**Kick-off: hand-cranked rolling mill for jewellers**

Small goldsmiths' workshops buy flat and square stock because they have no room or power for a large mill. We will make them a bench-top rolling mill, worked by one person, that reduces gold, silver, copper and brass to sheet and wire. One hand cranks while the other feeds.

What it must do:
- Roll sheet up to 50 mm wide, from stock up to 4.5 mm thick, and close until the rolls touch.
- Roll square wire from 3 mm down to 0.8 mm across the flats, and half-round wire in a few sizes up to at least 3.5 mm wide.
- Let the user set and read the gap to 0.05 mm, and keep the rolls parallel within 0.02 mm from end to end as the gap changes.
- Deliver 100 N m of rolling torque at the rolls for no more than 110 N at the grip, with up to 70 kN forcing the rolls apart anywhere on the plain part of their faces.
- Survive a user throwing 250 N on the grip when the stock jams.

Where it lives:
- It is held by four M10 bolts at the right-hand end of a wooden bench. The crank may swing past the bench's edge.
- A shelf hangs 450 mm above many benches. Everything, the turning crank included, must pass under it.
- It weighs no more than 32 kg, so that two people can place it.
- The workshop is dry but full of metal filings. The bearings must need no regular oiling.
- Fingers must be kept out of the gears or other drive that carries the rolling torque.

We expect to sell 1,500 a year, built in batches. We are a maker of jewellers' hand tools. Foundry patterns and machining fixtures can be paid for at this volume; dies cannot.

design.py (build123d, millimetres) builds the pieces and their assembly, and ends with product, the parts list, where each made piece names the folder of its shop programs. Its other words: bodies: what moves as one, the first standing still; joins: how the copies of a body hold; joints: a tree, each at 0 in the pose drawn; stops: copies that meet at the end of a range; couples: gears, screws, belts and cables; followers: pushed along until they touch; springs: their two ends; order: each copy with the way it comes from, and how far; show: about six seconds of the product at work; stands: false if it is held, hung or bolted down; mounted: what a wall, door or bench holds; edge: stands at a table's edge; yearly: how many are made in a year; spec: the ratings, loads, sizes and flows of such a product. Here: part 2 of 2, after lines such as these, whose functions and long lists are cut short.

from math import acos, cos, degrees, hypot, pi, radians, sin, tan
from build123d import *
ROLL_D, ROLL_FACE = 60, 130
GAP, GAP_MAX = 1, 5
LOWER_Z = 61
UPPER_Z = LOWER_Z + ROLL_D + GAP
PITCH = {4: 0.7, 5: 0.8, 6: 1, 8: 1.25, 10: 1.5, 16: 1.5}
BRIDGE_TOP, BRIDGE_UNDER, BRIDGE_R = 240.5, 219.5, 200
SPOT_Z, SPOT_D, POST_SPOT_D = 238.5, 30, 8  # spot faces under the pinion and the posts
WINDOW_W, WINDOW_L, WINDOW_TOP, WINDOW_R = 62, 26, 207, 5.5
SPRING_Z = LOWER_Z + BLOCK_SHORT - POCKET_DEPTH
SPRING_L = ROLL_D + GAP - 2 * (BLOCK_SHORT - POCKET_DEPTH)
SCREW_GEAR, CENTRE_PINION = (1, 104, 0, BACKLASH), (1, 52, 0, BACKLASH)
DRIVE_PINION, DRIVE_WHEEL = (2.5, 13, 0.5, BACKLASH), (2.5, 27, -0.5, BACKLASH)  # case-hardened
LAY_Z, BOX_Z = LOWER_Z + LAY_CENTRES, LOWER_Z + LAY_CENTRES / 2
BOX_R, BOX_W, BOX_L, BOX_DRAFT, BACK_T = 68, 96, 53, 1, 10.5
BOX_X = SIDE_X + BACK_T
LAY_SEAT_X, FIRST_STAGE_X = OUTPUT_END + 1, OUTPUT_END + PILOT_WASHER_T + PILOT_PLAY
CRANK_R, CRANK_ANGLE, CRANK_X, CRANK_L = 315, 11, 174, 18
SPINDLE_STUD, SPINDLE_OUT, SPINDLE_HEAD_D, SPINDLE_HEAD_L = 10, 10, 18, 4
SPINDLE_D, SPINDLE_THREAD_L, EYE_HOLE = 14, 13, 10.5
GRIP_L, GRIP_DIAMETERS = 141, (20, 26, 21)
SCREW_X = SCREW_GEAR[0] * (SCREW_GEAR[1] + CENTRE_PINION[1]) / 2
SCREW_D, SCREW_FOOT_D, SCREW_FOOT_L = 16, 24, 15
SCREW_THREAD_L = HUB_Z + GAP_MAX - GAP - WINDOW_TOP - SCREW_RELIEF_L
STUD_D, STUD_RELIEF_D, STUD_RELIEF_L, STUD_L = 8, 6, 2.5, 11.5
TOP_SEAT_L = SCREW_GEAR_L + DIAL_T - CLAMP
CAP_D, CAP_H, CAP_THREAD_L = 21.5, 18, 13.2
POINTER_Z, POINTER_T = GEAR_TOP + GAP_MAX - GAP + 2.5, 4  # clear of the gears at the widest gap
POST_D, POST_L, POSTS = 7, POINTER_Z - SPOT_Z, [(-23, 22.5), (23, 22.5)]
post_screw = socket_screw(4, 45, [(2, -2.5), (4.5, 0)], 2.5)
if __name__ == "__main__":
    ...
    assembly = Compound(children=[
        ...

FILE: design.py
        *[Pos(*at, POINTER_Z + POINTER_T) * post_screw for at in POSTS],  # Post screw
    ])


def copies(name, *numbers):
    return [f"{name}-{n}" for n in numbers]


def put(what, way=None, travel=0):
    return {"put": what, "from": way, "travel": travel} if way else {"put": what}

def made(name, material, finish, *threads):
    piece = {"folder": name.lower().replace(" ", "_").replace("-", "_"), "material": material, "finish": finish}
    return {name: piece | ({"threads": list(threads)} if threads else {})}


def thread(male, d, start, end, x=0):
    return {"male": male, "d": d, "pitch": PITCH[d], "from": [x, 0, start], "to": [x, 0, end]}


def hinge(name, at, axis, on="frame", **more):
    return {"name": name, "type": "hinge", "on": on, "moves": name, "at": at, "axis": axis, **more}


def group(name, *steps):
    return {"group": name, "steps": list(steps)}


def bearing_pair(name, block, n, inward):
    """The lower and upper block of one side get their bushes, and are then squeezed together over the spring."""
    return [*[group(f"{name} {k}", put([f"{block}-{k}"]), put([f"Roll bush-{n + 2 * k - 2}"], inward, 30)) for k in (1, 2)],
            group(name, put([f"@{name} 1"]), put([f"Lifting spring-{n}"], ABOVE, 20), put([f"@{name} 2"], ABOVE, 20))]


def roll_with_washers(name, n, *more):
    return group(name.lower(), put([f"{name}-1"]), put([f"Thrust washer-{n}"], LEFT, 55), put([f"Thrust washer-{n + 1}"], RIGHT, 75), *more)


RIGHT, LEFT, ABOVE, BELOW, BEHIND = [1, 0, 0], [-1, 0, 0], [0, 0, 1], [0, 0, -1], [0, 1, 0]
ALONG_CRANK = [0, -sin(radians(CRANK_ANGLE)), cos(radians(CRANK_ANGLE))]
PAINT, BLACK = "#202329 paint", "blackened steel"
STAGE, TOP_RATIO = -DRIVE_PINION[1] / DRIVE_WHEEL[1], -CENTRE_PINION[1] / SCREW_GEAR[1]
LIFT = [-GAP, GAP_MAX - GAP]
SCREW_RANGE = [360 * lift / PITCH[SCREW_D] for lift in LIFT]
SHUT, OPEN = (turn / TOP_RATIO for turn in SCREW_RANGE)
GRIP_AT = [CRANK_X + CRANK_L + GRIP_L / 2, CRANK_R * ALONG_CRANK[1], LOWER_Z + CRANK_R * ALONG_CRANK[2]]

product = {
    "name": "Hand-cranked combination jewellery rolling mill",
    "yearly": 1500,
    "pieces": {  # the ductile iron is EN-GJS-500-7, and 42CrMo4 is bought quenched and tempered
        **made("Frame", "ductile iron", PAINT, *[thread(False, SCREW_D, BRIDGE_TOP, WINDOW_TOP, x) for x in (-SCREW_X, SCREW_X)]),
        **made("Lower roll", "bearing steel 100Cr6", "polished steel"),
        **made("Upper roll", "bearing steel 100Cr6", "polished steel"),
        **made("Bearing block", "steel C45", BLACK),
        **made("Flanged block", "steel C45", BLACK),
        **made("Thrust washer", "phosphor bronze", "bronze"),
        **made("Lifting spring", "spring steel", "steel"),
        **made("Coupling gear", "alloy steel 42CrMo4", BLACK),
        **made("Guard", "steel DC01", PAINT),
        **made("Cover spacer", "mild steel S235", BLACK),
        **made("Guard cover", "stainless steel 304", "stainless steel"),
        **made("Back plate", "mild steel S235", PAINT),
        **made("Gearbox housing", "cast iron", PAINT),
        **made("Output gear", "case-hardening steel 16MnCr5", "steel"),
        **made("Layshaft", "case-hardening steel 16MnCr5", "steel"),
        **made("Lay gear", "case-hardening steel 16MnCr5", "steel"),
        **made("Input shaft", "case-hardening steel 16MnCr5", "steel"),
        **made("Pilot washer", "phosphor bronze", "bronze"),
        **made("Crank", "ductile iron", PAINT),
        **made("Grip spindle", "alloy steel 42CrMo4", BLACK, thread(True, SPINDLE_STUD, SPINDLE_THREAD_L - CRANK_L - SPINDLE_OUT, -CRANK_L - SPINDLE_OUT)),
        **made("Grip", "beech", "beech"),
        **made("Pressure screw", "alloy steel 42CrMo4", BLACK, thread(True, SCREW_D, 0, -SCREW_THREAD_L),
               thread(True, STUD_D, TOP_SEAT_L + STUD_RELIEF_L, TOP_SEAT_L + STUD_L)),
        **made("Screw gear", "steel C45", BLACK),
        **made("Dial", "aluminium 5052-H32", "#d8646e anodised"),
        **made("Cap", "free-cutting steel 11SMnPb30", BLACK, thread(False, STUD_D, 0, CAP_THREAD_L)),
        **made("Stem", "free-cutting steel 11SMnPb30", BLACK),
        **made("T-bar", "free-cutting steel 11SMnPb30", BLACK),
        **made("Centre pinion", "steel C45", BLACK),

        **made("Pointer plate", "mild steel S235", BLACK),
        **made("Post", "mild steel S235", BLACK),
        "Set screw": {"bought": "ISO4026 M8x16", "finish": BLACK},
        "Gear key": {"bought": "parallel key DIN 6885 B 8x7x18", "material": "steel C45", "finish": "steel"},
        "Lay key": {"bought": "parallel key DIN 6885 B 8x7x14", "material": "steel C45", "finish": "steel"},
        "Output key": {"bought": "parallel key DIN 6885 B 8x7x32", "material": "steel C45", "finish": "steel"},
        "Crank key": {"bought": "parallel key DIN 6885 B 6x6x16", "material": "steel C45", "finish": "steel"},
        "Top key": {"bought": "parallel key DIN 6885 B 4x4x16", "material": "steel C45", "finish": "steel"},
        "End washer": {"bought": "large washer ISO 7094 9x28x3", "material": "steel", "finish": "zinc steel"},
        "End bolt": {"bought": "ISO4017 M8x16 with locking patch"},
        "Gear washer": {"bought": "countersunk shaft-end washer 32x4 for M6", "material": "steel", "finish": BLACK},
        "Gear screw": {"bought": "ISO10642 M6x16 with locking patch", "finish": BLACK},
        "Cover screw": {"bought": "ISO7380 M5x35", "finish": "stainless steel"},
        "Housing screw": {"bought": "ISO4762 M6x75", "finish": "zinc steel"},
        "Dowel": {"bought": "hardened dowel pin ISO 8734 6x45", "material": "hardened steel", "finish": "steel"},
        # The bushes are bronze with a PTFE lining, and need no oil
        "Roll bush": {"bought": "PTFE-lined plain bush ISO 3547 30x34x20", "material": "phosphor bronze", "finish": "bronze"},
        "Lay bush": {"bought": "PTFE-lined flanged bush ISO 3547 20x23x11.5", "material": "phosphor bronze", "finish": "bronze"},
        "Input bush": {"bought": "PTFE-lined flanged bush ISO 3547 25x28x21.5", "material": "phosphor bronze", "finish": "bronze"},
        "Pilot bush": {"bought": "PTFE-lined plain bush ISO 3547 12x14x15", "material": "phosphor bronze", "finish": "bronze"},
        "Spindle nut": {"bought": "ISO4032 M10", "finish": BLACK},
        "Stem clip": {"bought": "DIN6799 9"},
        "Post screw": {"bought": "ISO10642 M4x45", "finish": BLACK},
        "Scale screw": {"bought": "ISO4762 M4x40", "finish": BLACK},
    },

    "bodies": {  # the thrust washers are free to turn on their journals
        "frame": ["Frame-1"],
        "crank": ["Input shaft-1", "Pilot washer-1", "Crank key-1", "Crank-1", "End washer-1", "End bolt-1", "Grip spindle-1", "Spindle nut-1"],
        "grip": ["Grip-1"],
        "layshaft": ["Layshaft-1", "Lay key-1", "Lay gear-1"],
        "lower roll": ["Lower roll-1", "Pilot bush-1", "Output gear-1", *copies("Output key", 1, 2),
                       "Coupling gear-1", *copies("Gear key", 1, 2), "Gear washer-1", "Gear screw-1"],
        "upper blocks": ["Flanged block-2", "Bearing block-2", *copies("Roll bush", 3, 4), *copies("Thrust washer", 3, 4)],
        "upper roll": ["Upper roll-1", "Coupling gear-2", *copies("Gear key", 3, 4), "Gear washer-2", "Gear screw-2"],
        "handle": ["Stem-1", "T-bar-1", "Centre pinion-1", "Top key-3", "Stem clip-1"],
        **{f"screw {n}": [f"{name}-{n}" for name in ("Pressure screw", "Screw gear", "Top key", "Dial", "Cap")] for n in (1, 2)},
    },
    "joins": [  # the bushes are sold oversize for their H7 seats
        *[[f"Roll bush-{n}", block, "press"] for n, block in enumerate(["Flanged block-1", "Bearing block-1", "Flanged block-2", "Bearing block-2"], 1)],
        ["Lay bush-1", "Back plate-1", "press"],
        *[[copy, "Gearbox housing-1", "press"] for copy in ("Lay bush-2", "Input bush-1")],
        ["Pilot bush-1", "Lower roll-1", "press"],
        ["Lay gear-1", "Layshaft-1", "press"],
        ["Centre pinion-1", "Stem-1", "press"],
        ["T-bar-1", "Stem-1", "press"],
    ],
    "joints": [
        hinge("crank", [BOX_X + BOX_L, 0, LOWER_Z], RIGHT, holds_by="hand"),  # no ratchet: only friction resists its weight
        hinge("grip", GRIP_AT, RIGHT, on="crank"),
        hinge("layshaft", [FIRST_STAGE_X, 0, LAY_Z], RIGHT),
        hinge("lower roll", [0, 0, LOWER_Z], RIGHT),
        {"name": "gap", "type": "slide", "on": "frame", "moves": "upper blocks", "at": [0, 0, UPPER_Z], "axis": ABOVE, "range": LIFT},
        hinge("upper roll", [0, 0, UPPER_Z], RIGHT, on="upper blocks"),
        hinge("handle", [0, 0, SPOT_Z], ABOVE, range=[OPEN, SHUT]),
        *[{"name": f"screw {n}", "type": "screw", "on": "frame", "moves": f"screw {n}", "at": [x, 0, BRIDGE_UNDER], "axis": ABOVE,
           "pitch": PITCH[SCREW_D], "range": SCREW_RANGE} for n, x in ((1, -SCREW_X), (2, SCREW_X))],
    ],
    "stops": [
        {"joint": "gap", "at": LIFT[0], "between": ["Upper roll-1", "Lower roll-1"]},
        *[{"joint": f"screw {n}", "at": SCREW_RANGE[1], "between": [f"Pressure screw-{n}", "Frame-1"]} for n in (1, 2)],
    ],
    "couples": [
        {"follows": "layshaft", "drive": "crank", "ratio": STAGE, "between": ["Lay gear-1", "Input shaft-1"]},
        {"follows": "lower roll", "drive": "layshaft", "ratio": STAGE, "between": ["Output gear-1", "Layshaft-1"]},
        # The upper roll lags by the backlash, which grows with the gap
        {"follows": "upper roll", "drive": "lower roll", "ratio": -1, "between": ["Coupling gear-2", "Coupling gear-1"]},
        *[{"follows": f"screw {n}", "drive": "handle", "ratio": TOP_RATIO, "between": [f"Screw gear-{n}", "Centre pinion-1"]} for n in (1, 2)],
    ],
    "followers": [{"joint": "gap", "between": ["Flanged block-2", "Pressure screw-1"], "toward": 1}],  # the right side does the same
    "springs": [{"copy": f"Lifting spring-{n}", "from": ["frame", [x, 0, SPRING_Z]], "to": ["upper blocks", [x, 0, SPRING_Z + SPRING_L]]}
                for n, x in ((1, -SCREW_X), (2, SCREW_X))],
    "order": [
        put(["Frame-1"]),
        # The pressure screws go into the empty windows and are screwed up through the bridge.
        *[{"put": [f"Pressure screw-{n}"], "path": [[0, 0, -75], [way * 40, 0, 0]]} for n, way in ((1, -1), (2, 1))],
        # The flanged blocks go in from between the uprights, and everything else from outside.
        *bearing_pair("left bearings", "Flanged block", 1, RIGHT), {"put": ["@left bearings"], "path": [[60, 0, 0], [0, -110, 0]]},
        roll_with_washers("Lower roll", 1, put(["Pilot bush-1"], RIGHT, 25)), put(["@lower roll"], RIGHT, 215),
        roll_with_washers("Upper roll", 3), put(["@upper roll"], RIGHT, 250),
        *bearing_pair("right bearings", "Bearing block", 2, LEFT), put(["@right bearings"], RIGHT, 75),
        put(copies("Dowel", 1, 2), RIGHT, 20),
        group("back plate", put(["Back plate-1"]), put(["Lay bush-1"], RIGHT, 25)),
        put(["@back plate"], RIGHT, 55),
        put(copies("Output key", 1, 2), RIGHT, 40), put(["Output gear-1"], RIGHT, 45),
        group("layshaft", put(["Layshaft-1"]), put(["Lay key-1"], RIGHT, 30), put(["Lay gear-1"], RIGHT, 40)),
        group("housing", put(["Gearbox housing-1"]), put(["Lay bush-2", "Input bush-1"], LEFT, 75),
              put(["Input shaft-1"], LEFT, 95), put(["@layshaft"], LEFT, 70), put(["Pilot washer-1"], LEFT, 45)),
        # The housing is packed with 60 g of EP grease, NLGI 2; the other gears, the screws and the blocks' guides are brushed with it.
        put(["@housing"], RIGHT, 75), put(copies("Housing screw", 1, 2, 3, 4), RIGHT, 90),
        # The lower blocks are locked while they are pushed outward against their stops.
        put(copies("Set screw", 1, 2), BEHIND, 45),
        put(["Guard-1"], LEFT, 30),
        put(copies("Gear key", 1, 2, 3, 4), LEFT, 30), put(["Coupling gear-1"], LEFT, 35), put(["Coupling gear-2"], LEFT, 35),
        put(copies("Gear washer", 1, 2), LEFT, 20), put(copies("Gear screw", 1, 2), LEFT, 30),
        group("cover", put(["Guard cover-1"]), put(copies("Cover screw", 1, 2, 3, 4), LEFT, 45), put(copies("Cover spacer", 1, 2, 3, 4), RIGHT, 40)),
        put(["@cover"], LEFT, 45),
        put(["Crank key-1"], RIGHT, 25), put(["Crank-1"], RIGHT, 30), put(["End washer-1"], RIGHT, 20), put(["End bolt-1"], RIGHT, 30),
        group("grip", put(["Grip spindle-1"]), put(["Grip-1"], LEFT, 180)),
        put(["@grip"], RIGHT, 40), put(["Spindle nut-1"], LEFT, 20),
        put(copies("Top key", 1, 2), RIGHT, 10), put(copies("Screw gear", 1, 2), ABOVE, 40),
        put(copies("Dial", 1, 2), ABOVE, 20), put(copies("Cap", 1, 2), ABOVE, 20),
        group("handle", put(["Stem-1"]), put(["T-bar-1"], RIGHT, 110), put(["Top key-3"], RIGHT, 15), put(["Centre pinion-1"], BELOW, 60)),
        put(["@handle"], ABOVE, 75), put(["Stem clip-1"], BEHIND, 45),
        put(copies("Post", 1, 2, 3), ABOVE, 40), put(["Scale screw-1"], ABOVE, 50),
        put(["Pointer plate-1"], BEHIND, 50), put(copies("Post screw", 1, 2), ABOVE, 55),
    ],
    "show": [
        {"move": {"handle": OPEN / 2}, "seconds": 1.5},
        {"move": {"handle": SHUT / 2}, "seconds": 1.5},
        {"move": {"crank": -1440}, "seconds": 4, "steady": True},
    ],
    "spec": {
        "work": [{"drive": "crank", "by": "arm", "out": "lower roll", "travel": round(360 * STAGE**2), "newtons": 119000},
                 {"drive": "handle", "by": "hand", "out": "gap", "travel": GAP_MAX}],
        "loads": [{"joint": "lower roll", "newton_metres": 119}, {"joint": "crank", "newtons": 250}, {"joint": "handle", "newton_metres": 16},
                  {"on": "Upper roll-1", "newtons": 79000, "way": ABOVE, "at": [0, 0, UPPER_Z - ROLL_D / 2]},
                  {"on": "Lower roll-1", "newtons": 79000, "way": BELOW, "at": [0, 0, LOWER_Z + ROLL_D / 2]}],
    },
    "stands": False, "mounted": ["Frame-1"], "edge": [1, 0, BOX_X + BOX_L],
}
